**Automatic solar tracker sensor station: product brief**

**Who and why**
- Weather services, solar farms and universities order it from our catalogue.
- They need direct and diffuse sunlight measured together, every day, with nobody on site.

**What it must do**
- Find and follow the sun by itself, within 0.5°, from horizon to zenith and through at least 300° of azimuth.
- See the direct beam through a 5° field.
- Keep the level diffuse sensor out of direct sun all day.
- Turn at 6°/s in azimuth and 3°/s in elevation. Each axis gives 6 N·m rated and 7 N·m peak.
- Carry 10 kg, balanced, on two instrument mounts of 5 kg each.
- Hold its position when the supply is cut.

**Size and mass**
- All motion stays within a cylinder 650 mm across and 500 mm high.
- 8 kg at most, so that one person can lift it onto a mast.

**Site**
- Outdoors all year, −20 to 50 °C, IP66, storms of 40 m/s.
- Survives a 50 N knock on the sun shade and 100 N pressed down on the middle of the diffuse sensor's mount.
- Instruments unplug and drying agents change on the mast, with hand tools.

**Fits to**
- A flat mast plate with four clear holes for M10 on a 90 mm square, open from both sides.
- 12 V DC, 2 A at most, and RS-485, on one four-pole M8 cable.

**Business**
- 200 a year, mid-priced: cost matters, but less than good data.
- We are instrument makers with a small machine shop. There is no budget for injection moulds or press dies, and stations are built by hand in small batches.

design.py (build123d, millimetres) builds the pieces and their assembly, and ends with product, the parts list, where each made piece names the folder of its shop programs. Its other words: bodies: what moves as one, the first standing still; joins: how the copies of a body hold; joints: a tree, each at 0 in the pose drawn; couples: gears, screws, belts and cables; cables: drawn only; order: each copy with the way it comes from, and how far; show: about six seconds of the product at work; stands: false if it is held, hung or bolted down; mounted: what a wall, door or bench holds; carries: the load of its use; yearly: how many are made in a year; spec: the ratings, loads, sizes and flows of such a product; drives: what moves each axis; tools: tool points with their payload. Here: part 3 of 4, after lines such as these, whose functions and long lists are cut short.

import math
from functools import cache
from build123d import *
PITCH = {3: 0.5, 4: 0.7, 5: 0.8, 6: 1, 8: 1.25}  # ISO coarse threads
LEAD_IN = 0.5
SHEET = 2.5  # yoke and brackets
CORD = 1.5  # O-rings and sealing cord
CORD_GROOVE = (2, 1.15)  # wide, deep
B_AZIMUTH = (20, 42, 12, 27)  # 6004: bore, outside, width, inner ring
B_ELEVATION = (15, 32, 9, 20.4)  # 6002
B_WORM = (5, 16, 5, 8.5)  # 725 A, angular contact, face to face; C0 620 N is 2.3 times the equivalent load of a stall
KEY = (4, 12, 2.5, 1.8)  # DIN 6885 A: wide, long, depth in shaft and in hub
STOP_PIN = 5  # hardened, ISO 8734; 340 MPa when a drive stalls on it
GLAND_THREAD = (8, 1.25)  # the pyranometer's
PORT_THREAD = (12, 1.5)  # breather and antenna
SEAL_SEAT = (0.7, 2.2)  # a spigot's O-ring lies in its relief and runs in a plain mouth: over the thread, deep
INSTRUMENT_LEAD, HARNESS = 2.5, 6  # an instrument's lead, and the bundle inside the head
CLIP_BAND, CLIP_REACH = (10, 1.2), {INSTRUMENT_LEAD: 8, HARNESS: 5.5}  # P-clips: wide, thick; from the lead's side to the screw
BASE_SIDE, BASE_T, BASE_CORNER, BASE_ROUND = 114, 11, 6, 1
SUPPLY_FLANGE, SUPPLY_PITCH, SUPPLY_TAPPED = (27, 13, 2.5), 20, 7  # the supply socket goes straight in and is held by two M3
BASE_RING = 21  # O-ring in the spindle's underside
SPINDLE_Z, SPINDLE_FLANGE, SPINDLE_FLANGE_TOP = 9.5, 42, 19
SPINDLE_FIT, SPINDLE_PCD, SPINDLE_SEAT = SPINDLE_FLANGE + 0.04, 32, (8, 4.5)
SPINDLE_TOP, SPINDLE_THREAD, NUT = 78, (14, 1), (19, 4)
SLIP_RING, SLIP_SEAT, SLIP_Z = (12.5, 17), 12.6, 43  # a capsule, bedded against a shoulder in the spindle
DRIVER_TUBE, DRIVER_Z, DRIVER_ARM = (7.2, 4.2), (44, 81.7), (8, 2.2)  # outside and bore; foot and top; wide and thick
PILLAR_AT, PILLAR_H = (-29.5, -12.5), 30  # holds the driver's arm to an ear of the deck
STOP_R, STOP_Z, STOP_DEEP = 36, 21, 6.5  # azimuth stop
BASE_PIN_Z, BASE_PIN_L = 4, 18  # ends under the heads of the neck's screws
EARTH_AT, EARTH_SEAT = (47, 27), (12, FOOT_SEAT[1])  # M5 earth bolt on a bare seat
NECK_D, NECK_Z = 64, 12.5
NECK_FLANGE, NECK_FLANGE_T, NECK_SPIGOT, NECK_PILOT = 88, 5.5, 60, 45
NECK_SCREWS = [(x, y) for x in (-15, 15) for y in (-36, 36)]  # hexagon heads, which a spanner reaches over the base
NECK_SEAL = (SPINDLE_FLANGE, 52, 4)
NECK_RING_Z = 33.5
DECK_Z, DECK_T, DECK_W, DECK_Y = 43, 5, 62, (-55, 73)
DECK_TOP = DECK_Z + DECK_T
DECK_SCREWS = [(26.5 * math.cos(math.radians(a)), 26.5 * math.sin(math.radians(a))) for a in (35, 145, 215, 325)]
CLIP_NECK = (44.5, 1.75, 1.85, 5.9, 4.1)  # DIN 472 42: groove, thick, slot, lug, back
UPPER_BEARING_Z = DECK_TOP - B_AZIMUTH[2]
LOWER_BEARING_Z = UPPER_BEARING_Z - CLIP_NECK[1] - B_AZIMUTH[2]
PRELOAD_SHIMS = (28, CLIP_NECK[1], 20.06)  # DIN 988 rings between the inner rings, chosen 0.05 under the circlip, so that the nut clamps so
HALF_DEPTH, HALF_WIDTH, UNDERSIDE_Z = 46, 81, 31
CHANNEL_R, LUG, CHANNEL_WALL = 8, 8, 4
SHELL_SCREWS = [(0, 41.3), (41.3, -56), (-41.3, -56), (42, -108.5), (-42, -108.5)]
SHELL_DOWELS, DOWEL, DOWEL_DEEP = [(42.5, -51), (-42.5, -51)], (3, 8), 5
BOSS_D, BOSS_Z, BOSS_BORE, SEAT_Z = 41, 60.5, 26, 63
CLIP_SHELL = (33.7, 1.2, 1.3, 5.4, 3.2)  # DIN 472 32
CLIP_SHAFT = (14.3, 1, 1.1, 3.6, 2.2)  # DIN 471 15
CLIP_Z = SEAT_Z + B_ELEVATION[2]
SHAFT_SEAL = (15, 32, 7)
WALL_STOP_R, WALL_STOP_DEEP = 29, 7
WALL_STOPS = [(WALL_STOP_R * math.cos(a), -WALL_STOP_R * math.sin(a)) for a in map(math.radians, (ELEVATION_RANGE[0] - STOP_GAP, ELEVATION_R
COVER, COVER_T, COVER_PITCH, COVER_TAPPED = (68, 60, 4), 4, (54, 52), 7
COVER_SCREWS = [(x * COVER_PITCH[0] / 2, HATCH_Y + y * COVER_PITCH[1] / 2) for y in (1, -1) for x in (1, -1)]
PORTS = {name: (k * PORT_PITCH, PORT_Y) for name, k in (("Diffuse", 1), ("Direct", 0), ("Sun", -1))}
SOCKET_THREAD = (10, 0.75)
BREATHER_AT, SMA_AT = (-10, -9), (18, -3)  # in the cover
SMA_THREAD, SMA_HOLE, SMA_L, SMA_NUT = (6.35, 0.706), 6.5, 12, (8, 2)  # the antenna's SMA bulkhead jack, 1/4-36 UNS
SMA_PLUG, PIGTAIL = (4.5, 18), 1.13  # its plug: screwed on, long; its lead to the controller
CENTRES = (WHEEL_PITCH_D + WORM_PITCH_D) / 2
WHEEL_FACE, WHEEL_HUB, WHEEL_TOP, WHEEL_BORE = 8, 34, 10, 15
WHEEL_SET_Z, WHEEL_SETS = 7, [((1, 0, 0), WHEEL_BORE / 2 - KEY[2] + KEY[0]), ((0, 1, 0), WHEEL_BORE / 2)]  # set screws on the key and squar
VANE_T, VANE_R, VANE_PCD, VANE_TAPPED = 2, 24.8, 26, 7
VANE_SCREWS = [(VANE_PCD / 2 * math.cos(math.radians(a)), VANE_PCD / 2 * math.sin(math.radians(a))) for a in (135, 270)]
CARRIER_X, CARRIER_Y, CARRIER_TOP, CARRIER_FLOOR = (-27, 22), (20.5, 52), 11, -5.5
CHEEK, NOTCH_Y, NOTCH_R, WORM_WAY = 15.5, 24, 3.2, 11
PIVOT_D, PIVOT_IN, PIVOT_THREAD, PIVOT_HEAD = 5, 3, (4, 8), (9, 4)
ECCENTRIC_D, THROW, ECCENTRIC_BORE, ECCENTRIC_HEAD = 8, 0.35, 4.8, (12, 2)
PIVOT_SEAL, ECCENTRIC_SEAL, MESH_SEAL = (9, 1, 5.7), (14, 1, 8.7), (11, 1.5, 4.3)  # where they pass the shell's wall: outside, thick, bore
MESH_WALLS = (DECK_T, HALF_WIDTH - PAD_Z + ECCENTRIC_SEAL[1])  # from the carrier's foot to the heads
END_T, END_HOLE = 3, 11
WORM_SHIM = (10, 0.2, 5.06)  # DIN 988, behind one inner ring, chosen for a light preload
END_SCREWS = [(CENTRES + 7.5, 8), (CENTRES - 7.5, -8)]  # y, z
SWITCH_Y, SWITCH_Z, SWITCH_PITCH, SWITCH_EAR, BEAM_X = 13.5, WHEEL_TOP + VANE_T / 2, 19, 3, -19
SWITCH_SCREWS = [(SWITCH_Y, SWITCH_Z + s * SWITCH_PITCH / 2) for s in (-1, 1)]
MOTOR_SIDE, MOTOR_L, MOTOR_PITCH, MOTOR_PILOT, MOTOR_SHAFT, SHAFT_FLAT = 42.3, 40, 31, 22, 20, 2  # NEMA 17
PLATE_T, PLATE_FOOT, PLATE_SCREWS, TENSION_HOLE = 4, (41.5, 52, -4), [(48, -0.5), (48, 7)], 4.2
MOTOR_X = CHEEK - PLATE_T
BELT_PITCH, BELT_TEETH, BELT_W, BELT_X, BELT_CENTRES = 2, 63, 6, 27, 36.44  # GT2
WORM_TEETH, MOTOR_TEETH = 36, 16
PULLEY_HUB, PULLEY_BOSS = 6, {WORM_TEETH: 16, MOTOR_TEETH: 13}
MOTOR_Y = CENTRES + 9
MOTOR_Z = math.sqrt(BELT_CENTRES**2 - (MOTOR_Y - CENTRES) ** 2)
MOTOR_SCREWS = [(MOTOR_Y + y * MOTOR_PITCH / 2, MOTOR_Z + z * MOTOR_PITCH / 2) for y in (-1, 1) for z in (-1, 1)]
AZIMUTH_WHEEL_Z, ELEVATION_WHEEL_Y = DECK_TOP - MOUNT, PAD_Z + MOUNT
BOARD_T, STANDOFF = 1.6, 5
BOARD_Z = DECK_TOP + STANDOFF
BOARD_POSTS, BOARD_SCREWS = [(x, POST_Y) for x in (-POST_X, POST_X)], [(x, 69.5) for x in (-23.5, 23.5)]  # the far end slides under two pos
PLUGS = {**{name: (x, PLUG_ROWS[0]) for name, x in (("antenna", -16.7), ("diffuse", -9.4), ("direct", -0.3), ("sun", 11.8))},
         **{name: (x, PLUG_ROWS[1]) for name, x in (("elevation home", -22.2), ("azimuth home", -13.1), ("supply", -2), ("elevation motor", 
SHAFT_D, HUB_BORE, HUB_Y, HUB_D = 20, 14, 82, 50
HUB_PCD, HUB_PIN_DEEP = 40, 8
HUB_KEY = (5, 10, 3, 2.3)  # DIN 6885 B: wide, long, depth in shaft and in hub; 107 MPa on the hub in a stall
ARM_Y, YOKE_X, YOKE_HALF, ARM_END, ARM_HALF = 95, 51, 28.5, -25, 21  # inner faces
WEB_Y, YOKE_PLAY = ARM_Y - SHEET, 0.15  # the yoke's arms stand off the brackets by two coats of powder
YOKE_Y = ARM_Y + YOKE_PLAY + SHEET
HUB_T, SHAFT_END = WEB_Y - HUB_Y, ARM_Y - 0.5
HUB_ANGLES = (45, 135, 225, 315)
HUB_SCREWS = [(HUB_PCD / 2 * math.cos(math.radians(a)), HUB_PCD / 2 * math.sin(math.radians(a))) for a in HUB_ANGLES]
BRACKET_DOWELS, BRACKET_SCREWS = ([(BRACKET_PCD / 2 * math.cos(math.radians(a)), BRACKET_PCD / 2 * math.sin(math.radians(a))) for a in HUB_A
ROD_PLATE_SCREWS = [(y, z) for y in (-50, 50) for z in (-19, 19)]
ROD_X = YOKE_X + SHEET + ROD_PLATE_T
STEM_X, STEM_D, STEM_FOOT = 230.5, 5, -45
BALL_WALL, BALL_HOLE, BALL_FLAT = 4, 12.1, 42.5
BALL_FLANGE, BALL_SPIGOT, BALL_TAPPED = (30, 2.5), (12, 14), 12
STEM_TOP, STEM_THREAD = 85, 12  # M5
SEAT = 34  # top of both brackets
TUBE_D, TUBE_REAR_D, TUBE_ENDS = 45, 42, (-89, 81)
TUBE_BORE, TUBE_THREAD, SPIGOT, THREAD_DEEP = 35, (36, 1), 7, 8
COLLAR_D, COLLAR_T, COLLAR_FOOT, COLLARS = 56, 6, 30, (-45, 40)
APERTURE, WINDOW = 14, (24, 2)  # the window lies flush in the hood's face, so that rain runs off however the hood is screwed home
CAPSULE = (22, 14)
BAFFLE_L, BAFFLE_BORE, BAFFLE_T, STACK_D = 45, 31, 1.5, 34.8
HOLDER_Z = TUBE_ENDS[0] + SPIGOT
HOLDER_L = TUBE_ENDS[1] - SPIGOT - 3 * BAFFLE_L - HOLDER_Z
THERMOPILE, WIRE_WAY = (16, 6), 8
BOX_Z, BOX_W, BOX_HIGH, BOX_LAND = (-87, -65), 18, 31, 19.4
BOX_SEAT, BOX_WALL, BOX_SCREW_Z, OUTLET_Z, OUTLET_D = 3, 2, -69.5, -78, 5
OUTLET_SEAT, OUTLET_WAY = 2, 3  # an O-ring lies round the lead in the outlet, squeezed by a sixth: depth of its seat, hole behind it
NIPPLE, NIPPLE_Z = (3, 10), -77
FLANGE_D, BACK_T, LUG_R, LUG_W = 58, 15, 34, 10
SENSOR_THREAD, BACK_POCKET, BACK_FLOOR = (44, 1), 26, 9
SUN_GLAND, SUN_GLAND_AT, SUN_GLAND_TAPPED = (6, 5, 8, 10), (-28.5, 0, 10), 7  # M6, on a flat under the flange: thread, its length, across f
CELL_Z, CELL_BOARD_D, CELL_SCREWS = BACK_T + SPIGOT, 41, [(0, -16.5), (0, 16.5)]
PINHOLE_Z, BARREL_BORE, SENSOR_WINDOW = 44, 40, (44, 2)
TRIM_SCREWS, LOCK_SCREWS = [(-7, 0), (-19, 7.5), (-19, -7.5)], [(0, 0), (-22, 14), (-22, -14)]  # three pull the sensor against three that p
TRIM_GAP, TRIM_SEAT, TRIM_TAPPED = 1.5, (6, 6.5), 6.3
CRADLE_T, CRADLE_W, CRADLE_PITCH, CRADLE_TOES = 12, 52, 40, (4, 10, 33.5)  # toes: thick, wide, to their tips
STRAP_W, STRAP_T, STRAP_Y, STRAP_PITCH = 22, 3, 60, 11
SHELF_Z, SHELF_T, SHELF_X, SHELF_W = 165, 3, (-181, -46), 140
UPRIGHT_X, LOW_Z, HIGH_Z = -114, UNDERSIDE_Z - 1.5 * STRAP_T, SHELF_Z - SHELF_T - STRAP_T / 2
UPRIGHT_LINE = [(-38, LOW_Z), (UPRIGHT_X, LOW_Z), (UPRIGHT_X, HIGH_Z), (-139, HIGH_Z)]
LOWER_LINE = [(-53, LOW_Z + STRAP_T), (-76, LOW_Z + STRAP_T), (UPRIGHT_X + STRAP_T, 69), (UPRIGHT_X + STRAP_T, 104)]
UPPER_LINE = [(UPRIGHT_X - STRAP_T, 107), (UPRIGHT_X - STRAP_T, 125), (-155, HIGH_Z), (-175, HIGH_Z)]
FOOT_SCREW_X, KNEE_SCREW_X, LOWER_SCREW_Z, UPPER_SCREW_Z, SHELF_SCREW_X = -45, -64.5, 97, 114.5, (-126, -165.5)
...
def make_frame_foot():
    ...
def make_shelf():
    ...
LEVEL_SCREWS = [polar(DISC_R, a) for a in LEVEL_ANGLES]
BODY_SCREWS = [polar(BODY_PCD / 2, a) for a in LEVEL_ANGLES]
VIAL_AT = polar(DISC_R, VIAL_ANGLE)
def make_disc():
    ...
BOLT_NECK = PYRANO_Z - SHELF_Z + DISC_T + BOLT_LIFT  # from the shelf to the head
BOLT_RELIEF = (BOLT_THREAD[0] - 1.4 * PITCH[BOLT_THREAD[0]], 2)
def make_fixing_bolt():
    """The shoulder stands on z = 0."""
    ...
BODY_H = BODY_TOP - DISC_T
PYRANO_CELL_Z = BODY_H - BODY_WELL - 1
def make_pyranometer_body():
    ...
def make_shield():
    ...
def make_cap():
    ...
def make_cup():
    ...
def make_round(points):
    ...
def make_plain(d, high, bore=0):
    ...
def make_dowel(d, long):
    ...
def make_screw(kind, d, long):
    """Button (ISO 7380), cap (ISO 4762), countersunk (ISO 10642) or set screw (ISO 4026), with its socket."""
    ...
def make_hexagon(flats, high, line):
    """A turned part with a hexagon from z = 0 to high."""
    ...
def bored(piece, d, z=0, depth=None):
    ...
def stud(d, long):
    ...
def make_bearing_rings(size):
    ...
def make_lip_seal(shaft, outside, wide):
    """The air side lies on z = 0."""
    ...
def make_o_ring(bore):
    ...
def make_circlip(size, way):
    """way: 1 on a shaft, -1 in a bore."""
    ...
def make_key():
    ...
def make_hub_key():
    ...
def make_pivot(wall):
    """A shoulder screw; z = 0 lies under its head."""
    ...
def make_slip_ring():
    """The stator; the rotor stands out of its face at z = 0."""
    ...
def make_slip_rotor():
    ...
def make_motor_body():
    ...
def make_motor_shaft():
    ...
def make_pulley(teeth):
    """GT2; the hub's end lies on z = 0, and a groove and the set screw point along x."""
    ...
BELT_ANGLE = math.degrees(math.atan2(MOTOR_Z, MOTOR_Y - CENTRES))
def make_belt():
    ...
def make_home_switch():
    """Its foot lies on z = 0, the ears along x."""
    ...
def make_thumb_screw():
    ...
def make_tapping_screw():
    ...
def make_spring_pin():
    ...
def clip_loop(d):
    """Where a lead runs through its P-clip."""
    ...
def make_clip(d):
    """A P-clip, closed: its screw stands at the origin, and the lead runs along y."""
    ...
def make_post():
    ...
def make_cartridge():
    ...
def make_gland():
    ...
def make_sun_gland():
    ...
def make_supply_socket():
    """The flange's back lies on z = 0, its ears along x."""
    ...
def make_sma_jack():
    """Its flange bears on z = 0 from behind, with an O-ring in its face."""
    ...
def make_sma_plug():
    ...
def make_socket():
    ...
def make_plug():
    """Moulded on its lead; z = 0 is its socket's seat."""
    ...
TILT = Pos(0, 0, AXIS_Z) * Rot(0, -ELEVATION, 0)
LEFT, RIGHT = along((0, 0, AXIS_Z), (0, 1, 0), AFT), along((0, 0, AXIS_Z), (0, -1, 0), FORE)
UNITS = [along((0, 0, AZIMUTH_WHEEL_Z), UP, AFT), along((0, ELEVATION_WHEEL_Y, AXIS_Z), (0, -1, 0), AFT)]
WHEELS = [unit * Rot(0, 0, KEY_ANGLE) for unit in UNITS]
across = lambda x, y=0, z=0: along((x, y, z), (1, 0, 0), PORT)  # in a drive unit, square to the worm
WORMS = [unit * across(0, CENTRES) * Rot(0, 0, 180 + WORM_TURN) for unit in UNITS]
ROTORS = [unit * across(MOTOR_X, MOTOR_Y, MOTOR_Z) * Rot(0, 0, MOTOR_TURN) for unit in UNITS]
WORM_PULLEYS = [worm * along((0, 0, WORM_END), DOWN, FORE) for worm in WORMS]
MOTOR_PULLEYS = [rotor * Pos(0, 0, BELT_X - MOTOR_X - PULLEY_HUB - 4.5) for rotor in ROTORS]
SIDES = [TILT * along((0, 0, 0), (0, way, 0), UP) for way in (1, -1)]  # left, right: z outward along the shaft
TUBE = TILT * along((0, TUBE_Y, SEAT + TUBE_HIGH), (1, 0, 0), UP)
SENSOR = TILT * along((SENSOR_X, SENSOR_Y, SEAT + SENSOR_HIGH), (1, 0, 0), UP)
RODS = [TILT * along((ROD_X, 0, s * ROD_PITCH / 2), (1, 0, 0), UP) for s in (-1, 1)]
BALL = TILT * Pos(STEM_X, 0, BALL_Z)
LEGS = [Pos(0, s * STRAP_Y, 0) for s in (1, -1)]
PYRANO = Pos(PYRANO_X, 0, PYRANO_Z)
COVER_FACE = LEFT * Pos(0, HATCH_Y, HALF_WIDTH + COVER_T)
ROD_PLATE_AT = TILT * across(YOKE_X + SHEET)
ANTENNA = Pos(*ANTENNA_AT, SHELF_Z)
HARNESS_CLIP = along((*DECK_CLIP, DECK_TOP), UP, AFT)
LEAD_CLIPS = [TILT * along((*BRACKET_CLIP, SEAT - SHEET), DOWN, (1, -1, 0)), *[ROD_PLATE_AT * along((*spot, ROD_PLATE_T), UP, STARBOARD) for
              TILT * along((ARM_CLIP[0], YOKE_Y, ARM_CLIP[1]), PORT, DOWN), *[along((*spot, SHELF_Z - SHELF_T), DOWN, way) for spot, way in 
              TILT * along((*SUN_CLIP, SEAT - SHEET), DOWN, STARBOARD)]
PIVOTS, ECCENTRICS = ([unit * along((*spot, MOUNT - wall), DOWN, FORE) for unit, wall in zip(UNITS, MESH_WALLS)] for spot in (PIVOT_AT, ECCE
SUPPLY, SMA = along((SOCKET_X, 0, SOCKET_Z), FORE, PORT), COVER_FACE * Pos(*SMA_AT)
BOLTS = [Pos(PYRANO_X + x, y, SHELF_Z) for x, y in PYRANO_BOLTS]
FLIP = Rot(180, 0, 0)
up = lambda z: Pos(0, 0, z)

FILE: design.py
# ================================================================ assembly
if __name__ == "__main__":
    azimuth_inner, azimuth_outer = make_bearing_rings(B_AZIMUTH)
    elevation_inner, elevation_outer = make_bearing_rings(B_ELEVATION)
    worm_inner, worm_outer = make_bearing_rings(B_WORM)
    wheel, vane, worm, carrier, end_plate, motor_plate = make_wheel(), make_vane(), make_worm(), make_carrier(), make_end_plate(), make_motor_plate()
    motor, rotor, belt, switch, key = make_motor_body(), make_motor_shaft(), make_belt(), make_home_switch(), make_key()
    worm_pulley, motor_pulley = make_pulley(WORM_TEETH), make_pulley(MOTOR_TEETH)
    hub, rod, collar, baffle = make_hub(), make_rod(), make_collar(), make_baffle()
    upright, lower_brace, upper_brace, frame_foot = make_upright(), make_lower_brace(), make_upper_brace(), make_frame_foot()
    button, cap, sunk, grub = ((lambda d, long, kind=kind: make_screw(kind, d, long)) for kind in ("button", "cap", "sunk", "set"))
    washer3, hub_key = make_plain(7, 0.5, 3.2), make_hub_key()
    stop_pin, small_dowel, spring_pin = make_dowel(STOP_PIN, 16), make_dowel(*DOWEL), make_spring_pin()
    shaft_seal, shaft_clip = make_lip_seal(*SHAFT_SEAL), make_circlip(CLIP_SHAFT, 1)
    standoff, post = bored(make_hexagon(5.5, STANDOFF, stud(3, 6)), 3, STANDOFF, 4), make_post()
    neck_screw, ball_screw = make_hexagon(7, 2.8, stud(4, 12)), make_tapping_screw()
    socket, lead_plug, lead_clip = make_socket(), make_plug(), make_clip(INSTRUMENT_LEAD)
    bolt, thumb_screw, thermopile = make_fixing_bolt(), make_thumb_screw(), make_plain(*THERMOPILE)
    hold_spring, bolt_washer = make_plain(HOLD_SPRING[0], SPRING_SEAT[1] + BOLT_LIFT, HOLD_SPRING[1]), make_plain(*BOLT_WASHER)
    bolt_nut = bored(make_hexagon(*BOLT_NUT[:2], [(0, 1), (9.4, 1), (9.4, BOLT_NUT[2], 0.7), (0, BOLT_NUT[2])]), BOLT_THREAD[0])
    spigot_ring, worm_shim = make_o_ring(TUBE_THREAD[0] - 2), make_plain(*WORM_SHIM)

    assembly = Compound(children=[
        Pos(0, 0, 0) * make_base(),  # Base-1
        SUPPLY * make_supply_socket(),  # Socket-1
        *[along(spot, FORE) * up(SUPPLY_FLANGE[2]) * button(3, 8) for spot in SUPPLY_SCREWS],  # Socket screw
        Pos(*EARTH_AT, BASE_T - EARTH_SEAT[1]) * make_plain(10, 1, 5.3),  # Earth washer-1
        Pos(*EARTH_AT, BASE_T - EARTH_SEAT[1] + 1) * make_hexagon(8, 3.5, stud(5, 10)),  # Earth bolt-1
        Pos(0, -STOP_R, BASE_PIN_Z) * make_dowel(STOP_PIN, BASE_PIN_L),  # Base pin-1
        up(SPINDLE_Z + CORD_GROOVE[1] / 2) * make_o_ring(BASE_RING),  # Base O-ring-1
        *[along((*polar(SPINDLE_PCD / 2, a), SPINDLE_SEAT[1]), DOWN) * cap(4, 10) for a in HUB_ANGLES],  # Spindle screw
        WHEELS[0] * up(SPINDLE_Z - AZIMUTH_WHEEL_Z) * make_spindle(),  # Spindle-1
        up(SLIP_Z) * make_slip_ring(),  # Slip ring-1
        up(SLIP_Z) * make_slip_rotor(),  # Slip ring rotor-1
        up(DRIVER_Z[0]) * make_ring_driver(),  # Ring driver-1
        Pos(*PILLAR_AT, DECK_TOP) * bored(make_hexagon(5.5, PILLAR_H, stud(3, 6)), 3, PILLAR_H, 6),  # Driver pillar-1
        Pos(*PILLAR_AT, DRIVER_Z[1]) * button(3, 8),  # Driver screw-1
        *[up(z) * azimuth_inner for z in (LOWER_BEARING_Z, UPPER_BEARING_Z)],  # Azimuth inner ring
        *[up(z) * azimuth_outer for z in (LOWER_BEARING_Z, UPPER_BEARING_Z)],  # Azimuth outer ring
        up(UPPER_BEARING_Z - CLIP_NECK[1]) * make_plain(*PRELOAD_SHIMS),  # Preload shims-1
        up(UPPER_BEARING_Z - CLIP_NECK[1]) * make_circlip(CLIP_NECK, -1),  # Neck circlip-1
        up(NECK_Z + LEAD_IN) * make_lip_seal(*NECK_SEAL),  # Neck seal-1
        up(DECK_TOP) * make_azimuth_spacer(),  # Azimuth spacer-1
        up(WHEEL_SEAT_TOP) * bored(make_hexagon(*NUT, None), SPINDLE_THREAD[0]),  # Spindle nut-1
        up(NECK_Z) * make_neck(),  # Neck-1
        up(NECK_RING_Z + CORD_GROOVE[0] / 2) * make_o_ring((NECK_GROOVE_D + NECK_SPIGOT) / 2 - CORD),  # Neck O-ring-1
        along((0, NECK_D / 2 - STOP_DEEP, STOP_Z), PORT) * stop_pin,  # Stop pin-1
        *[along((x, y, UNDERSIDE_Z - NECK_FLANGE_T), DOWN) * neck_screw for x, y in NECK_SCREWS],  # Neck screw
        up(DECK_Z) * make_deck(),  # Deck-1

        *[Pos(x, y, DECK_TOP) * button(3, 10) for x, y in DECK_SCREWS],  # Deck screw
        *[Pos(x, y, DECK_TOP) * standoff for x, y in BOARD_SCREWS],  # Standoff
        *[Pos(x, y, DECK_TOP) * post for x, y in BOARD_POSTS],  # Board post
        HARNESS_CLIP * make_clip(HARNESS),  # Harness clip-1
        *[place * lead_clip for place in LEAD_CLIPS],  # Lead clip
        *[place * up(2 * CLIP_BAND[1]) * button(4, 6) for place in (*LEAD_CLIPS, HARNESS_CLIP)],  # Clip screw
        up(BOARD_Z) * make_controller(),  # Controller-1
        *[Pos(x, y, BOARD_Z + BOARD_T) * button(3, 5) for x, y in BOARD_SCREWS],  # Board screw
        *[place * wheel for place in WHEELS],  # Worm wheel
        *[place * up(WHEEL_TOP) * vane for place in WHEELS],  # Vane
        *[place * Pos(x, y, WHEEL_TOP + VANE_T) * sunk(3, 8) for place in WHEELS for x, y in VANE_SCREWS],  # Vane screw
        *[place * along((x * (tip + 8), y * (tip + 8), WHEEL_SET_Z), (x, y, 0)) * grub(4, 8) for place in WHEELS for (x, y, _), tip in WHEEL_SETS],  # Wheel set screw
        *[place * along((WHEEL_BORE / 2 - KEY[2], 0, KEY_Z), (1, 0, 0), UP) * key for place in WHEELS],  # Key
        *[unit * carrier for unit in UNITS],  # Worm carrier
        *[place * worm for place in WORMS],  # Worm
        *[place * up(x) * worm_inner for place in WORMS for x in (CARRIER_X[0], CHEEK)],  # Worm inner ring
        *[place * up(x) * worm_outer for place in WORMS for x in (CARRIER_X[0], CHEEK)],  # Worm outer ring
        *[place * up(CARRIER_X[0] + B_WORM[2]) * worm_shim for place in WORMS],  # Worm shim
        *[unit * across(CARRIER_X[0] - END_T) * end_plate for unit in UNITS],  # End plate
        *[unit * along((CARRIER_X[0] - END_T, y, z), AFT) * button(3, 8) for unit in UNITS for y, z in END_SCREWS],  # End plate screw
        *[unit * along((CARRIER_X[0], SWITCH_Y, SWITCH_Z), (1, 0, 0), UP) * switch for unit in UNITS],  # Home switch
        *[unit * across(CARRIER_X[0] + SWITCH_EAR, y, z) * button(3, 6) for unit in UNITS for y, z in SWITCH_SCREWS],  # Switch screw
        *[unit * across(MOTOR_X) * motor_plate for unit in UNITS],  # Motor plate
        *[unit * across(CARRIER_X[1], y, z) * washer3 for unit in UNITS for y, z in PLATE_SCREWS],  # Tension washer
        *[unit * across(CARRIER_X[1] + 0.5, y, z) * cap(3, 12) for unit in UNITS for y, z in PLATE_SCREWS],  # Tension screw
        *[unit * across(MOTOR_X, MOTOR_Y, MOTOR_Z) * motor for unit in UNITS],  # Motor
        *[place * rotor for place in ROTORS],  # Motor shaft
        *[unit * across(CHEEK, y, z) * button(3, 8) for unit in UNITS for y, z in MOTOR_SCREWS],  # Motor screw
        *[place * worm_pulley for place in WORM_PULLEYS],  # Worm pulley
        *[place * motor_pulley for place in MOTOR_PULLEYS],  # Motor pulley
        *[place * along((SHAFT_FLAT + 4, 0, PULLEY_HUB / 2), FORE) * grub(3, 4) for place in (*WORM_PULLEYS, *MOTOR_PULLEYS)],  # Pulley screw
        *[unit * across(BELT_X, CENTRES) * Rot(0, 0, BELT_ANGLE) * belt for unit in UNITS],  # Belt
        PIVOTS[0] * make_pivot(MESH_WALLS[0]),  # Azimuth pivot-1
        ECCENTRICS[0] * make_azimuth_eccentric(),  # Azimuth eccentric-1
        ECCENTRICS[0] * up(ECCENTRIC_HEAD[1]) * button(4, 16),  # Azimuth mesh screw-1
        PIVOTS[1] * make_pivot(MESH_WALLS[1]),  # Elevation pivot-1
        PIVOTS[1] * FLIP * make_plain(*PIVOT_SEAL),  # Pivot seal-1
        ECCENTRICS[1] * make_elevation_eccentric(),  # Elevation eccentric-1
        ECCENTRICS[1] * FLIP * make_plain(*ECCENTRIC_SEAL),  # Eccentric seal-1
        ECCENTRICS[1] * up(ECCENTRIC_HEAD[1]) * make_plain(*MESH_SEAL),  # Mesh seal-1
        ECCENTRICS[1] * up(ECCENTRIC_HEAD[1] + MESH_SEAL[1]) * button(4, 25),  # Elevation mesh screw-1
        LEFT * make_left_shell(),  # Left shell-1
        RIGHT * make_right_shell(),  # Right shell-1
        LEFT * up(CORD_GROOVE[1] / 2) * make_cord(),  # Sealing cord-1
        *[LEFT * Pos(x, y, -DOWEL[1] / 2) * small_dowel for x, y in SHELL_DOWELS],  # Shell dowel
        *[RIGHT * Pos(x, y, LUG) * cap(4, 16) for x, y in SHELL_SCREWS],  # Shell screw
        *[LEFT * Pos(x, y, HALF_WIDTH - WALL_STOP_DEEP) * stop_pin for x, y in WALL_STOPS],  # Stop pin
        LEFT * up(-CORD_GROOVE[1] / 2) * make_cover_ring(),  # Cover O-ring-1
        COVER_FACE * up(-COVER_T) * make_cover(),  # Cover-1
        *[LEFT * Pos(x, y, HALF_WIDTH + COVER_T) * button(3, 10) for x, y in COVER_SCREWS],  # Cover screw
        COVER_FACE * Pos(*BREATHER_AT) * bored(make_hexagon(17, 6, stud(PORT_THREAD[0], 6)), 6, -6, 9),  # Breather-1
        ANTENNA * make_round([(0, -6), (PORT_THREAD[0], -6, 1), (PORT_THREAD[0], 0), (28, 0), (28, 11, 3), (0, 11)]),  # Antenna-1
        SMA * up(-COVER_T) * make_sma_jack(),  # Antenna socket-1
        SMA * bored(make_hexagon(*SMA_NUT, None), SMA_THREAD[0]),  # Antenna nut-1
        SMA * up(SMA_L - COVER_T - SMA_PLUG[0]) * make_sma_plug(),  # Antenna plug-1
        COVER_FACE * Pos(*PORTS["Diffuse"]) * socket,  # Diffuse socket-1
        COVER_FACE * Pos(*PORTS["Diffuse"]) * lead_plug,  # Diffuse plug-1
        COVER_FACE * Pos(*PORTS["Direct"]) * socket,  # Direct socket-1
        COVER_FACE * Pos(*PORTS["Direct"]) * lead_plug,  # Direct plug-1
        COVER_FACE * Pos(*PORTS["Sun"]) * socket,  # Sun socket-1
        COVER_FACE * Pos(*PORTS["Sun"]) * lead_plug,  # Sun plug-1
        *[side * up(SEAT_Z) * elevation_inner for side in SIDES],  # Elevation inner ring
        *[side * up(SEAT_Z) * elevation_outer for side in SIDES],  # Elevation outer ring
        LEFT * up(CLIP_Z) * make_circlip(CLIP_SHELL, -1),  # Shell circlip-1
        *[side * up(CLIP_Z) * shaft_clip for side in SIDES],  # Shaft circlip
        *[side * up(HALF_WIDTH) * FLIP * shaft_seal for side in SIDES],  # Shaft seal
        SIDES[0] * make_shaft(),  # Elevation shaft-1
        SIDES[0] * up(ELEVATION_WHEEL_Y + WHEEL_FACE / 2) * make_elevation_spacer(),  # Elevation spacer-1
        *[side * up(HUB_Y) * hub for side in SIDES],  # Hub
        *[side * Pos(HUB_KEY_X, 0, HUB_KEY_Y) * hub_key for side in SIDES],  # Hub key
        *[side * along((x * (HUB_KEY_X + HUB_KEY[0] + 12), y * (HUB_FIT / 2 + 12), HUB_Y + HUB_T / 2), (x, y, 0)) * grub(5, 12) for side in SIDES for x, y, _ in HUB_SET_WAYS],  # Hub set screw
        SIDES[0] * along((0, HUB_PIN_DEEP - HUB_D / 2, HUB_Y + HUB_T / 2), STARBOARD) * stop_pin,  # Stop pin-4
        *[side * Pos(x, y, ARM_Y - 0.2 - DOWEL[1]) * small_dowel for side in SIDES for x, y in BRACKET_DOWELS],  # Bracket dowel
        *[side * Pos(x, y, ARM_Y) * sunk(3, 8) for side in SIDES for x, y in BRACKET_SCREWS],  # Bracket screw
        *[side * Pos(x, y, YOKE_Y) * button(4, 12) for side in SIDES for x, y in HUB_SCREWS],  # Hub screw
        TILT * make_yoke(),  # Yoke-1
        TILT * Pos(0, -WEB_Y, 0) * make_tube_bracket(),  # Tube bracket-1
        TILT * Pos(0, WEB_Y, 0) * make_sensor_bracket(),  # Sensor bracket-1
        ROD_PLATE_AT * make_rod_plate(),  # Rod plate-1
        *[TILT * along((YOKE_X, y, z), AFT) * sunk(3, 8) for y, z in ROD_PLATE_SCREWS],  # Rod plate screw
        *[place * rod for place in RODS],  # Rod
        *[ROD_PLATE_AT * along(*pin, FORE) * spring_pin for pin in ROD_PINS],  # Rod pin
        *[place * up(STEM_X - ROD_X + STEM_D / 2 + 6) * grub(4, 6) for place in RODS],  # Stem screw
        TILT * Pos(STEM_X, 0, STEM_FOOT) * make_stem(),  # Stem-1
        BALL * make_ball(),  # Ball-1
        BALL * up(-BALL_FLAT) * make_ball_flange(),  # Ball flange-1
        *[BALL * along((x, y, -BALL_FLAT - BALL_FLANGE[1]), DOWN) * ball_screw for x, y in BALL_SCREWS],  # Ball screw
        TUBE * make_tube(),  # Tube-1
        *[TUBE * up(z) * collar for z in COLLARS],  # Collar
        *[TUBE * along((0, -TUBE_D / 2 - 5, z + COLLAR_T / 2), STARBOARD) * grub(3, 5) for z in COLLARS],  # Collar set screw
        *[TILT * along((x, y, SEAT - SHEET), DOWN) * button(3, 6) for x, y in COLLAR_SCREWS],  # Collar screw
        TUBE * up(TUBE_ENDS[1]) * make_hood(),  # Hood-1
        TUBE * up(TUBE_ENDS[1] + WINDOW_Z) * make_plain(*WINDOW),  # Quartz window-1
        TUBE * up(TUBE_ENDS[0]) * make_dryer(),  # Drying cap-1
        *[TUBE * up(end + way * CORD_GROOVE[0] / 2) * spigot_ring for end, way in zip(TUBE_ENDS, (1, -1))],  # Spigot O-ring
        TUBE * up(HOLDER_Z - CAPSULE[1] - 0.2) * make_plain(*CAPSULE),  # Drying capsule-1
        TUBE * up(HOLDER_Z) * make_holder(),  # Detector holder-1
        TUBE * up(HOLDER_Z + HOLDER_L - THERMOPILE[1]) * thermopile,  # Thermopile-1
        *[TUBE * up(HOLDER_Z + HOLDER_L + k * BAFFLE_L) * FLIP * baffle for k in (1, 2, 3)],  # Baffle
        TUBE * along((OUTLET_SEAT - CORD / 2 - TUBE_REAR_D / 2, 0, OUTLET_Z), FORE) * make_o_ring(INSTRUMENT_LEAD),  # Lead O-ring-1
        SENSOR * along(SUN_GLAND_AT, AFT, PORT) * make_sun_gland(),  # Sensor gland-1
        TUBE * make_terminal_box(),  # Terminal box-1
        TUBE * along((BOX_SEAT - BOX_HIGH, 0, BOX_SCREW_Z), AFT) * sunk(3, 16),  # Box screw-1
        TUBE * along((BOX_WALL - BOX_HIGH, 0, NIPPLE_Z), AFT) * make_plain(*NIPPLE, 1),  # Vent nipple-1
        SENSOR * up(-TRIM_GAP - CRADLE_T) * make_cradle(),  # Sensor cradle-1
        *[TILT * along((x, y, SEAT - SHEET), DOWN) * button(3, 8) for x, y in CRADLE_SCREWS],  # Cradle screw
        *[SENSOR * along((x, y, -10), DOWN) * grub(3, 10) for x, y in LOCK_SCREWS],  # Lock screw
        *[SENSOR * along((x, y, TRIM_SEAT[1] - TRIM_GAP - CRADLE_T), DOWN) * cap(3, 12) for x, y in TRIM_SCREWS],  # Trim screw
        SENSOR * make_sensor_back(),  # Sensor back-1
        SENSOR * up(CELL_Z) * make_cell_board(),  # Quadrant board-1
        *[SENSOR * Pos(x, y, CELL_Z + BOARD_T) * button(3, 6) for x, y in CELL_SCREWS],  # Quadrant screw
        SENSOR * up(BACK_T) * make_barrel(),  # Sensor barrel-1
        SENSOR * up(BACK_T + CORD_GROOVE[0] / 2) * make_o_ring(SENSOR_THREAD[0] - 2),  # Barrel O-ring-1
        SENSOR * up(SENSOR_WINDOW_Z) * make_plain(*SENSOR_WINDOW),  # Sensor window-1
        *[leg * up(UNDERSIDE_Z - STRAP_T) * frame_foot for leg in LEGS],  # Frame foot
        *[leg * along((x, 0, UNDERSIDE_Z - STRAP_T), DOWN) * button(4, 10) for leg in LEGS for x in FRAME_BOLTS],  # Foot screw
        *[leg * Pos(UPRIGHT_LINE[0][0], 0, UPRIGHT_LINE[0][1]) * upright for leg in LEGS],  # Upright
        *[leg * Pos(LOWER_LINE[0][0], 0, LOWER_LINE[0][1]) * lower_brace for leg in LEGS],  # Lower brace
        *[leg * Pos(UPPER_LINE[0][0], 0, UPPER_LINE[0][1]) * upper_brace for leg in LEGS],  # Upper brace
        *[leg * place * button(3, 6) for x, z, way in ((FOOT_SCREW_X, UNDERSIDE_Z, UP), (KNEE_SCREW_X, UNDERSIDE_Z, UP), (UPRIGHT_X - STRAP_T / 2, LOWER_SCREW_Z, AFT), (SHELF_SCREW_X[0], HIGH_Z - STRAP_T / 2, DOWN),
                                                      (UPRIGHT_X - 1.5 * STRAP_T, UPPER_SCREW_Z, AFT), (SHELF_SCREW_X[1], HIGH_Z - STRAP_T / 2, DOWN)) for leg in LEGS for place in pair(x, z, way)],  # Frame screw
        Pos(PYRANO_X, 0, SHELF_Z - SHELF_T) * make_shelf(),  # Shelf-1
        PYRANO * make_disc(),  # Pyranometer base-1
        *[PYRANO * Pos(x, y, SHELF_Z - PYRANO_Z + THUMB_L) * thumb_screw for x, y in LEVEL_SCREWS],  # Levelling screw
        *[place * bolt for place in BOLTS],  # Fixing bolt
        *[place * up(BOLT_NECK) * FLIP * hold_spring for place in BOLTS],  # Fixing spring
        *[place * up(-SHELF_T) * FLIP * bolt_washer for place in BOLTS],  # Fixing washer
        *[place * up(-SHELF_T - BOLT_WASHER[1]) * FLIP * bolt_nut for place in BOLTS],  # Fixing nut
        PYRANO * FLIP * make_gland(),  # Gland-1
        PYRANO * Pos(*VIAL_AT, DISC_T) * make_cup(),  # Level cup-1
        PYRANO * Pos(*VIAL_AT, DISC_T + CUP_FLOOR) * sunk(3, 8),  # Cup screw-1
        PYRANO * Pos(*VIAL_AT, DISC_T + CUP_FLOOR) * make_plain(*VIAL),  # Level vial-1
        PYRANO * up(DISC_T) * make_pyranometer_body(),  # Pyranometer body-1
        PYRANO * up(DISC_T + CORD_GROOVE[1] / 2) * make_o_ring(BODY_RING),  # Body O-ring-1
        *[PYRANO * along((x, y, 0), DOWN) * sunk(3, 12) for x, y in BODY_SCREWS],  # Body screw
        PYRANO * up(DISC_T) * along(CARTRIDGE_AT, PORT) * make_cartridge(),  # Drying cartridge-1
        PYRANO * up(DISC_T + PYRANO_CELL_Z) * thermopile,  # Thermopile-2
        PYRANO * up(BODY_TOP) * make_shield(),  # Shield-1
        PYRANO * up(BODY_TOP + SHIELD_T) * make_cap(),  # Pyranometer cap-1
        PYRANO * up(BODY_TOP - CORD_GROOVE[0] / 2) * spigot_ring,  # Spigot O-ring-3
        PYRANO * up(BODY_TOP + SHIELD_T + CAP_T - DIFFUSER[1]) * make_plain(*DIFFUSER),  # Diffuser-1
        PYRANO * up(BODY_TOP + SHIELD_T + CAP_T - DIFFUSER[1]) * make_plain(RING_D + 0.5, DIFFUSER[1], DIFFUSER[0] - 0.5),  # Diffuser seal-1
    ])


# ================================================================ product
def copies(name, *numbers):
    return [f"{name}-{n}" for n in numbers or (1,)]


def every(name, count):
    return copies(name, *range(1, count + 1))


def spot(place, *point):
    return [round(v, 3) for v in (place * Pos(*point)).position]


def heading(place, way):
    return [round(v, 4) for v in ((place * Pos(*way)).position - place.position).normalized()]


def put(names, way=None, travel=30, place=Location()):
    step = {"put": [names] if isinstance(names, str) else names}
    return {**step, "from": heading(place, way), "travel": travel} if way else step


def group(name, *steps):
    return {"group": name, "steps": list(steps)}


def thread(male, d, pitch, start, end, x=0, y=0):
    return {"male": male, "d": d, "pitch": pitch, "from": [x, y, start], "to": [x, y, end]}


def made(name, material, finish, **more):
    return {name: {"folder": name.lower().replace(" ", "_"), "material": material, "finish": finish, **more}}


def bought(names, what, finish="stainless steel", **more):
    return {name: {"bought": what, "finish": finish, **more} for name in names.split(", ")}


def bearing(name, n):
    return [f"{name} inner ring-{n}", f"{name} outer ring-{n}"]


def drive_steps(n):
    """One drive unit: n = 1 azimuth, 2 elevation."""
    unit, two = UNITS[n - 1], (2 * n - 1, 2 * n)
    return [
        put(f"Worm carrier-{n}"),
        group(f"worm {n}", put(f"Worm-{n}"), put(f"Worm shim-{n}", FORE, 10), put(bearing("Worm", two[0]), FORE, 10), put(bearing("Worm", two[1]), AFT, 26)),
        group(f"end {n}", put(f"End plate-{n}"), put(f"Home switch-{n}", AFT, 15), put(copies("Switch screw", *two), AFT, 16)),
        put(f"@worm {n}", FORE, 70), put(f"@end {n}", FORE, 16), put(copies("End plate screw", *two), FORE, 12),
        group(f"motor {n}", put(f"Motor plate-{n}"), put([f"Motor-{n}", f"Motor shaft-{n}"], FORE, 25), put(copies("Motor screw", *range(4 * n - 3, 4 * n + 1)), AFT, 12)),
        put(f"@motor {n}", UP, 25, unit), put(copies("Tension washer", *two), AFT, 5), put(copies("Tension screw", *two), AFT, 16),
        put([f"Worm pulley-{n}", f"Motor pulley-{n}"], AFT, 20),
        put(f"Pulley screw-{n}", FORE, 10, WORM_PULLEYS[n - 1]), put(f"Pulley screw-{n + 2}", FORE, 10, MOTOR_PULLEYS[n - 1]),
        {"put": [f"Belt-{n}"], "in_place": "wound"}]  # the belt goes on with its two pulleys and is tensioned by the motor plate


def wheel_group(n):
    return group(f"wheel {n}", put(f"Worm wheel-{n}"), put(f"Vane-{n}", UP, 10, WHEELS[n - 1]), put(copies("Vane screw", 2 * n - 1, 2 * n), UP, 12, WHEELS[n - 1]))


def wheel_screws(n):
    return [put(f"Wheel set screw-{2 * n - 1 + k}", way, 20, WHEELS[n - 1]) for k, (way, _) in enumerate(WHEEL_SETS)]


def hub_steps(n, bracket):
    side, two = SIDES[n - 1], (2 * n - 1, 2 * n)
    return [group(f"hub {n}", put(f"Hub-{n}"), put(copies("Bracket dowel", *two), UP, 10, side), *[put("Stop pin-4", STARBOARD, 12, side)][:2 - n]), put(f"Hub key-{n}", FORE, 8, side), put(f"@hub {n}", UP, 16, side),
            *[put(f"Hub set screw-{2 * n - 1 + k}", way, 22, side) for k, way in enumerate(HUB_SET_WAYS)], put(bracket, UP, 10, side), put(copies("Bracket screw", *two), UP, 12, side)]


def clip_steps(*numbers):
    return [step for n in numbers for step in (put(f"Lead clip-{n}", UP, 6, LEAD_CLIPS[n - 1]), put(f"Clip screw-{n}", UP, 10, LEAD_CLIPS[n - 1]))]


def frame_screws(row):
    return copies("Frame screw", *range(4 * row + 1, 4 * row + 5))


def lead(d, *through):
    return {"d": d, "finish": "black rubber", "through": [list(point) for point in through]}


def head(point, way):
    return "head", list(point), list(way)


def tilt(point, way, place=TILT):
    return "tilt", spot(place, *point), heading(place, way)


def plug(name):
    return head((*PLUGS[name], BOARD_Z + BOARD_T + 6), DOWN)


def clipped(n, way, body="tilt"):
    """A lead's way through a P-clip, along the clip's y (1) or against it (-1)."""
    x, _, z = clip_loop(INSTRUMENT_LEAD)
    return [(body, spot(LEAD_CLIPS[n - 1], x, end * way * CLIP_BAND[0] / 2, z), heading(LEAD_CLIPS[n - 1], (0, way, 0))) for end in (-1, 1)]


def harnessed(across, high):
    """A lead's way through the clip on the deck, so far from the bundle's middle."""
    x, _, z = clip_loop(HARNESS)
    return [head(spot(HARNESS_CLIP, x + across, end * CLIP_BAND[0] / 2, z + high), PORT) for end in (1, -1)]


def port(name, z):
    """A lead's end at a socket in the cover (inside) or at its plug."""
    return head(spot(COVER_FACE, *PORTS[name], z), STARBOARD)


CAST, BAR, PLATE, STAINLESS, STRIP = "aluminium A356", "aluminium 6061-T6", "aluminium 5052-H32", "stainless steel 303", "stainless steel 304"
STRONG, TOUGH = "aluminium 7075-T6", "alloy steel 42CrMo4"  # the slender rods and stem
BEIGE, TAUPE, SLATE, WHITE = "#b5b3a0 paint", "#a9a697 paint", "#55575a paint", "#f2f2ee paint"
PALE, GREY, PEWTER, GUNMETAL, BLACK = (f"{colour} anodised aluminium" for colour in ("#c4c4c0", "#9a9b9b", "#707276", "#5a5b5e", "#1c1c1e"))
DARK, DULL, BLACK_OXIDE = "blackened steel", "#6a6a68 stainless steel", "#303032 stainless steel"
RUBBER = {"finish": "black rubber", "material": "rubber NBR"}
POLES = {"Direct": 3, "Diffuse": 5, "Sun": 6}
STEPPER = "NEMA stepper motor 17, 42 x 40, D shaft 5 x 20, 0.45 N m, 1.5 A"
SLIP = "capsule slip ring 12.5 x 17, 8 circuits of 2 A, gold on gold, -30 to 80 C, with its leads"

product = {
    "name": "Automatic solar tracker sensor station",
    "yearly": 200,
    "pieces": {
        **made("Base", CAST, TAUPE), **made("Spindle", STAINLESS, "stainless steel", threads=[thread(True, *SPINDLE_THREAD, RELIEF_Z + RELIEF_W - SPINDLE_Z, SPINDLE_TOP + 1 - SPINDLE_Z)]),
        **made("Neck", BAR, BEIGE), **made("Deck", PLATE, "aluminium"), **made("Azimuth spacer", STAINLESS, "stainless steel"), **made("Elevation spacer", STAINLESS, "stainless steel"),
        **made("Left shell", CAST, BEIGE), **made("Right shell", CAST, BEIGE), **made("Cover", PLATE, BEIGE),
        **made("Vane", STRIP, "stainless steel"), **made("Worm", "case-hardening steel 16MnCr5", "ground steel"),
        **made("Worm carrier", BAR, "aluminium"), **made("End plate", STRIP, "stainless steel"), **made("Motor plate", PLATE, "aluminium"), **made("Controller", "FR4", "green plastic"),
        **made("Azimuth eccentric", STAINLESS, "stainless steel"), **made("Elevation eccentric", STAINLESS, "stainless steel"), **made("Ring driver", "ASA", "white plastic"),
        **made("Fixing bolt", STAINLESS, DULL, threads=[thread(True, BOLT_THREAD[0], PITCH[BOLT_THREAD[0]], -BOLT_RELIEF[1], -BOLT_THREAD[1])]),
        **made("Elevation shaft", STAINLESS, "stainless steel"), **made("Hub", BAR, GUNMETAL), **made("Yoke", PLATE, SLATE), **made("Tube bracket", PLATE, SLATE), **made("Sensor bracket", PLATE, SLATE),
        **made("Rod plate", BAR, SLATE), **made("Rod", STRONG, BLACK), **made("Stem", TOUGH, "#38383a zinc flake steel", threads=[thread(True, STEM_D, PITCH[STEM_D], STEM_L - STEM_THREAD, STEM_L)]),
        **made("Ball", "HDPE", "#262628 plastic"), **made("Ball flange", BAR, BLACK, threads=[thread(False, STEM_D, PITCH[STEM_D], -BALL_FLANGE[1], BALL_TAPPED - BALL_FLANGE[1])]),
        **made("Tube", BAR, GREY, threads=[thread(False, *TUBE_THREAD, end + way * SEAL_SEAT[1], end + way * THREAD_DEEP) for end, way in zip(TUBE_ENDS, (1, -1))]),
        **made("Hood", BAR, GREY, threads=[thread(True, *TUBE_THREAD, -2, -SPIGOT)]), **made("Drying cap", BAR, GUNMETAL, threads=[thread(True, *TUBE_THREAD, 2, SPIGOT)]),
        **made("Baffle", BAR, BLACK), **made("Detector holder", BAR, BLACK), **made("Terminal box", "ASA", "white plastic"), **made("Collar", PLATE, GREY),
        **made("Sensor cradle", BAR, BLACK), **made("Sensor back", BAR, BLACK, threads=[thread(True, *SENSOR_THREAD, BACK_T + 2, CELL_Z)]),
        **made("Sensor barrel", BAR, BLACK, threads=[thread(False, *SENSOR_THREAD, SEAL_SEAT[1], THREAD_DEEP)]), **made("Quadrant board", "FR4", "black plastic"),
        **made("Frame foot", STRIP, "stainless steel"), **made("Upright", STRIP, "stainless steel"), **made("Lower brace", STRIP, "stainless steel"), **made("Upper brace", STRIP, "stainless steel"),
        **made("Shelf", PLATE, PEWTER), **made("Pyranometer base", BAR, PALE), **made("Level cup", BAR, PALE), **made("Shield", PLATE, WHITE),
        **made("Pyranometer body", BAR, PALE, threads=[thread(False, *TUBE_THREAD, BODY_H - SEAL_SEAT[1], BODY_H - THREAD_DEEP)]), **made("Pyranometer cap", BAR, WHITE, threads=[thread(True, *TUBE_THREAD, -SHIELD_T - 2, -SHIELD_T - SPIGOT)]),

        **bought("Worm wheel", "throated bronze worm wheel, module 0.8, 60 teeth, for a right-hand single-start worm of 12.8; finished bore 15 H7 with keyway and tapped holes", "bronze", material="phosphor bronze",
                 threads=[*[thread(False, 3, PITCH[3], WHEEL_TOP, WHEEL_TOP - VANE_TAPPED, x, y) for x, y in VANE_SCREWS],
                          *[{"male": False, "d": 4, "pitch": PITCH[4], "from": [x * WHEEL_HUB / 2, y * WHEEL_HUB / 2, WHEEL_SET_Z], "to": [x * tip, y * tip, WHEEL_SET_Z]} for (x, y, _), tip in WHEEL_SETS]]),
        **bought("Motor", STEPPER, "black paint", material="laminated steel", grams=276, threads=[thread(False, 3, 0.5, 0, -4.5, x * MOTOR_PITCH / 2, y * MOTOR_PITCH / 2) for x in (-1, 1) for y in (-1, 1)]),
        **bought("Motor shaft", STEPPER, "ground steel", material=STAINLESS, grams=4),
        **{name: {"bought": f"timing pulley GT2, {teeth} teeth, 6 mm belt, bore 5", "material": "aluminium", "finish": "aluminium",
                  "threads": [{"male": False, "d": 3, "pitch": 0.5, "from": [PULLEY_BOSS[teeth] / 2, 0, PULLEY_HUB / 2], "to": [2.5, 0, PULLEY_HUB / 2]}]}
           for name, teeth in (("Worm pulley", WORM_TEETH), ("Motor pulley", MOTOR_TEETH))},
        **bought("Belt", "timing belt round-tooth 2 mm, 6 wide, endless, 126 long, 63 teeth", "black rubber", material="rubber", grams=0.9, flexible=True),
        **bought("Home switch", "slotted optical switch, 3 mm gap, 3.3 V, with leads", "black plastic", material="PC", grams=2),
        **bought("Azimuth inner ring, Azimuth outer ring", "BEARING 6004", "ground steel"), **bought("Elevation inner ring, Elevation outer ring", "BEARING 6002", "ground steel"),
        **bought("Worm inner ring, Worm outer ring", "angular contact ball bearing 725 A, 5 x 16 x 5, 30 degrees", "ground steel", material="bearing steel 100Cr6"),
        **bought("Neck circlip", "bore circlip DIN 472 42 x 1.75, groove 44.5 x 1.85", DARK, material="spring steel", flexible=True),
        **bought("Shell circlip", "bore circlip DIN 472 32 x 1.2, groove 33.7 x 1.3", DARK, material="spring steel", flexible=True),
        **bought("Shaft circlip", "shaft circlip DIN 471 15 x 1, groove 14.3 x 1.1", DARK, material="spring steel", flexible=True),
        **bought("Key", "parallel key DIN6885 A 4 x 4 x 12, steel C45", "steel", material="steel C45"),
        **bought("Hub key", "square-ended parallel key DIN6885 B 5 x 5 x 10, stainless", material="stainless steel 316"),
        **bought("Spindle nut", "shaft lock nut M14 x 1, 19 across flats, 4 high", "zinc steel", material="steel", threads=[thread(False, *SPINDLE_THREAD, 0, NUT[1])]),
        **bought("Neck seal", "rotary shaft seal 42 x 52 x 4, type A, nbr", **RUBBER), **bought("Shaft seal", "rotary shaft seal 15 x 32 x 7, type A, nbr", **RUBBER),
        **bought("Base O-ring", "ORING 21x1.5", **RUBBER), **bought("Neck O-ring", "ORING 57x1.5", **RUBBER), **bought("Body O-ring", "ORING 47x1.5", **RUBBER),
        **bought("Spigot O-ring", "ORING 34x1.5", **RUBBER), **bought("Barrel O-ring", "ORING 42x1.5", **RUBBER), **bought("Cover O-ring", "O-ring 59 x 1.5, laid in its groove", **RUBBER),
        **bought("Slip ring", SLIP, "black plastic", material="PBT-GF30", grams=7), **bought("Slip ring rotor", SLIP, "black plastic", material="PBT-GF30", grams=2),
        **bought("Driver pillar", "hexagon pillar M3 x 30, male-female, tapped 6 deep, brass", "brass", material="brass", threads=[thread(True, 3, 0.5, -0.75, -6), thread(False, 3, 0.5, PILLAR_H, PILLAR_H - 6)]),
        **{f"{axis} pivot": {"bought": f"shoulder screw 5 x {wall + PIVOT_IN}, M4, stainless", "finish": "stainless steel", "material": STAINLESS,
                             "threads": [thread(True, PIVOT_THREAD[0], PITCH[PIVOT_THREAD[0]], -wall - PIVOT_IN - 2, -wall - PIVOT_IN - PIVOT_THREAD[1])]} for axis, wall in zip(("Azimuth", "Elevation"), MESH_WALLS)},
        **bought("Pivot seal", "bonded seal M5, 5.7 x 9 x 1, stainless ring, nitrile", material=STRIP), **bought("Eccentric seal", "bonded seal M8, 8.7 x 14 x 1, stainless ring, nitrile", material=STRIP),
        **bought("Preload shims", "pack of shims DIN 988 20 x 28, about 1.7 thick", "steel", material="steel"), **bought("Worm shim", "shim DIN 988 5 x 10, 0.1 to 0.3 thick", "steel", material="steel"),
        **bought("Sealing cord", "O-ring cord 1.5, cut to length", **RUBBER), **bought("Mesh seal", "sealing washer M4, 4.3 x 11 x 1.5, stainless with a bonded EPDM face", material=STRIP),
        **bought("Lead O-ring", "ORING 2.5x1.5", **RUBBER), **bought("Diffuser seal", "sealing ring 21 x 28 x 3", "black rubber", material="rubber EPDM"),
        **bought("Socket", "M8 panel connector with pins, two-hole flange, 4 poles, A-coded, 30 V 3 A, IP67, with its gasket, solder cups and screen tag", "nickel", material="brass", grams=11),
        **{f"{name} socket": {"bought": f"M8 panel socket, {poles} poles, 30 V 1.5 A, IP67, with its seal and lead", "finish": "nickel", "material": "brass", "grams": 6.3,
                              "threads": [thread(True, *SOCKET_THREAD, 0, -12), thread(False, 8, 1, 3, -4)]} for name, poles in POLES.items()},
        **{f"{name} plug": {"bought": f"M8 cable plug, {poles} poles, straight, IP67, moulded on a screened lead of 2.5", "finish": "black plastic", "material": "PA6", "grams": 5,
                            "threads": [thread(True, 8, 1, 3, -3.5)]} for name, poles in POLES.items()},
        **bought("Lead clip", "nylon P-clip 2.5 mm, 10 wide, M4, black", "black plastic", material="PA6", flexible=True), **bought("Harness clip", "nylon P-clip 6 mm, 10 wide, M4, black", "black plastic", material="PA6", flexible=True),
        **bought("Gland", "cable gland M8 x 1.25 for cable of 2 to 3.5, IP68", "nickel", material="brass", grams=7, threads=[thread(True, *GLAND_THREAD, 0, -6)]),
        **bought("Sensor gland", "miniature cable gland M6 x 1 for cable of 2 to 3, IP68, with its O-ring", "nickel", material="brass", grams=3.5, threads=[thread(True, SUN_GLAND[0], PITCH[SUN_GLAND[0]], 0, -SUN_GLAND[1])]),
        **bought("Antenna socket", "SMA bulkhead jack, IP67, with its O-ring and a U.FL lead of 1.13", "nickel", material="brass", grams=4, threads=[thread(True, *SMA_THREAD, 1, SMA_L)]),
        **bought("Antenna nut", "thin panel nut 1/4-36 UNS, 8 across flats", "nickel", material="brass", threads=[thread(False, *SMA_THREAD, 0, SMA_NUT[1])]),
        **bought("Antenna plug", "SMA plug, straight, IP67, crimped and sealed on RG316", "nickel", material="brass", grams=3.5, threads=[thread(False, *SMA_THREAD, 0, SMA_PLUG[0])]),
        **bought("Breather", "membrane vent plug M12 x 1.5, IP68", "grey plastic", material="PA6", grams=3, threads=[thread(True, *PORT_THREAD, 0, -6)]),
        **bought("Antenna", "passive GNSS stud antenna 28 x 11, M12 x 1.5, IP67, with an RG316 lead of 2.5", "black plastic", material="ASA", grams=16, threads=[thread(True, *PORT_THREAD, 0, -6)]),
        **bought("Thermopile", "thermopile detector 16 x 6, black spot of 8, with leads", "black paint", material="aluminium", grams=3),
        **bought("Drying capsule", "silica gel capsule 22 x 14, polystyrene", "white plastic", material="PS", grams=4),
        **bought("Drying cartridge", "screw-in drying cartridge M16 x 1.5, silica gel, with its O-ring", "grey plastic", material="PC", grams=6, threads=[thread(True, *CARTRIDGE_THREAD, 0, -8)]),
        **bought("Quartz window", "quartz window 24 x 2", "clear", material="glass"), **bought("Sensor window", "neutral filter glass 44 x 2, passes 20%", "#2a2a2e plastic", material="glass"),
        **bought("Diffuser", "opal quartz diffuser 21.5 x 3", "white plastic", material="glass"), **bought("Level vial", "round spirit level 13 x 5", "#d8dcc8 plastic", material="acrylic"),
        **bought("Vent nipple", "vent nipple 3 x 10 with membrane", "white plastic", material="ABS"),
        **bought("Rod pin", "slotted spring pin ISO 8752 2.5 x 16, heavy duty, stainless", BLACK_OXIDE, material="stainless spring steel 301", flexible=True),
        **bought("Board post", "keyhole board pillar M3 x 5, male, for a board of 1.6, brass", "brass", material="brass", threads=[thread(True, 3, 0.5, -0.75, -6)]),
        **bought("Standoff", "board pillar M3 x 5, male-female, tapped 4 deep, brass", "brass", material="brass", grams=1.23, threads=[thread(True, 3, 0.5, -0.75, -6), thread(False, 3, 0.5, STANDOFF, 1)]),
        **bought("Levelling screw", "knurled thumb screw M5 x 12, low, head 20 x 3", DULL, material=STAINLESS, threads=[thread(True, 5, PITCH[5], 0, -THUMB_L)]),
        **bought("Fixing nut", "ISO7040 M6"), **bought("Fixing washer", "ISO7089 M6"), **bought("Earth bolt", "ISO4017 M5x10"), **bought("Earth washer", "serrated stainless washer DIN 6798 A M5, 10 x 1", material=STRIP),
        **bought("Fixing spring", "multi-turn wave spring, bore 14, shaft 10, free length 6.6, 33 N/mm, stainless", material="stainless spring steel 301", grams=0.6),
        **{name: {"bought": f"hardened dowel pin 5 m6 x {long}, stainless, ISO 8734", "finish": "stainless steel", "material": "stainless steel 420"} for name, long in (("Base pin", BASE_PIN_L), ("Stop pin", 16))},
        **bought("Shell dowel, Bracket dowel", "ISO2338 3x8"),
        **bought("Spindle screw", "ISO4762 M4x10"), **bought("Shell screw", "ISO4762 M4x16"), **bought("Tension screw", "ISO4762 M3x12"), **bought("Trim screw", "ISO4762 M3x12", BLACK_OXIDE), **bought("Box screw", "ISO10642 M3x16"),
        **bought("Neck screw", "ISO4017 M4x12"), **bought("Body screw", "ISO10642 M3x12"), **bought("Cup screw, Vane screw, Bracket screw", "ISO10642 M3x8"), **bought("Ball screw", "TAPPING 2.9x9.5", BLACK_OXIDE),
        **bought("Board screw", "ISO7380 M3x5"), **bought("Collar screw, Quadrant screw, Switch screw, Frame screw", "ISO7380 M3x6"), **bought("End plate screw, Motor screw, Cradle screw, Socket screw, Driver screw", "ISO7380 M3x8"),
        **bought("Deck screw, Cover screw", "ISO7380 M3x10"), **bought("Rod plate screw", "ISO10642 M3x8", BLACK_OXIDE), **bought("Foot screw", "ISO7380 M4x10"),
        **bought("Azimuth mesh screw", "ISO7380 M4x16"), **bought("Clip screw", "ISO7380 M4x6"), **bought("Hub screw", "ISO7380 M4x12", BLACK_OXIDE), **bought("Elevation mesh screw", "ISO7380 M4x25"),
        **bought("Pulley screw", "ISO4026 M3x4"), **bought("Collar set screw", "ISO4026 M3x5"), **bought("Stem screw", "ISO4026 M4x6", BLACK_OXIDE), **bought("Hub set screw", "ISO4026 M5x12"),
        **bought("Lock screw", "ISO4026 M3x10", BLACK_OXIDE), **bought("Wheel set screw", "ISO4026 M4x8"), **bought("Tension washer", "ISO7089 M3"),
    },
    "bodies": {
        "base": ["Base-1", "Socket-1", *every("Socket screw", 2), "Slip ring-1", "Preload shims-1", "Base pin-1", "Base O-ring-1", *every("Spindle screw", 4), "Spindle-1", *every("Azimuth inner ring", 2), "Azimuth spacer-1", "Spindle nut-1", "Key-1",
                 "Worm wheel-1", "Vane-1", *every("Vane screw", 2), *every("Wheel set screw", 2), "Earth bolt-1", "Earth washer-1"],
        "head": [copy for name, count in {
            "Neck": 1, "Neck circlip": 1, "Neck seal": 1, "Neck O-ring": 1, "Neck screw": 4, "Azimuth outer ring": 2, "Stop pin": 3, "Deck": 1, "Deck screw": 4, "Standoff": 2, "Board post": 2, "Controller": 1, "Board screw": 2,
            "Worm carrier": 2, "Worm outer ring": 4, "End plate": 2, "End plate screw": 4, "Home switch": 2, "Switch screw": 4, "Motor plate": 2, "Tension washer": 4, "Tension screw": 4, "Motor": 2, "Motor screw": 8, "Belt": 2,
            **{f"{axis} {what}": 1 for axis in ("Azimuth", "Elevation") for what in ("pivot", "eccentric", "mesh screw")}, "Pivot seal": 1, "Eccentric seal": 1, "Mesh seal": 1,
            "Slip ring rotor": 1, "Ring driver": 1, "Driver pillar": 1, "Driver screw": 1, "Harness clip": 1, **{f"{name} {half}": 1 for name in (*PORTS, "Antenna") for half in ("socket", "plug")}, "Antenna nut": 1,
            "Cover": 1, "Cover O-ring": 1, "Cover screw": 4, "Left shell": 1, "Right shell": 1, "Sealing cord": 1, "Shell dowel": 2, "Shell screw": 5,
            "Breather": 1, "Antenna": 1, "Gland": 1, "Elevation outer ring": 2, "Shell circlip": 1, "Shaft seal": 2, "Frame foot": 2, "Foot screw": 4, "Upright": 2, "Lower brace": 2, "Upper brace": 2, "Frame screw": 24, "Shelf": 1,
            "Pyranometer base": 1, "Levelling screw": 3, "Drying cartridge": 1, "Fixing bolt": 2, "Fixing spring": 2, "Fixing washer": 2, "Fixing nut": 2, "Level cup": 1, "Cup screw": 1, "Level vial": 1, "Pyranometer body": 1, "Body O-ring": 1, "Body screw": 3,
            "Shield": 1, "Pyranometer cap": 1, "Diffuser": 1, "Diffuser seal": 1}.items() for copy in every(name, count)] + ["Thermopile-2", "Spigot O-ring-3", *copies("Lead clip", 5, 6), *copies("Clip screw", 5, 6, 8)],
        "tilt": [copy for name, count in {
            "Elevation shaft": 1, "Elevation spacer": 1, "Elevation inner ring": 2, "Shaft circlip": 2, "Bracket dowel": 4, "Bracket screw": 4, "Hub": 2, "Hub key": 2, "Hub set screw": 4, "Hub screw": 8, "Yoke": 1, "Tube bracket": 1, "Sensor bracket": 1,
            "Rod plate": 1, "Rod plate screw": 4, "Rod": 2, "Rod pin": 2, "Stem screw": 2, "Stem": 1, "Ball": 1, "Ball flange": 1, "Ball screw": 3, "Tube": 1, "Collar": 2, "Collar set screw": 2, "Collar screw": 4, "Hood": 1, "Quartz window": 1,
            "Drying cap": 1, "Spigot O-ring": 2, "Barrel O-ring": 1, "Drying capsule": 1, "Detector holder": 1, "Thermopile": 1, "Baffle": 3, "Terminal box": 1, "Box screw": 1, "Vent nipple": 1, "Lead O-ring": 1, "Sensor gland": 1, "Sensor cradle": 1, "Cradle screw": 2, "Lock screw": 3, "Trim screw": 3,
            "Sensor back": 1, "Quadrant board": 1, "Quadrant screw": 2, "Sensor barrel": 1, "Sensor window": 1, "Lead clip": 4, "Clip screw": 4}.items() for copy in every(name, count)]
            + ["Worm wheel-2", "Vane-2", *copies("Vane screw", 3, 4), *copies("Wheel set screw", 3, 4), "Key-2", "Stop pin-4", "Lead clip-7", "Clip screw-7"],
        **{f"{axis} worm": [f"Worm-{n}", f"Worm shim-{n}", *copies("Worm inner ring", 2 * n - 1, 2 * n), f"Worm pulley-{n}", f"Pulley screw-{n}"] for n, axis in ((1, "azimuth"), (2, "elevation"))},
        **{f"{axis} rotor": [f"Motor shaft-{n}", f"Motor pulley-{n}", f"Pulley screw-{n + 2}"] for n, axis in ((1, "azimuth"), (2, "elevation"))},
    },
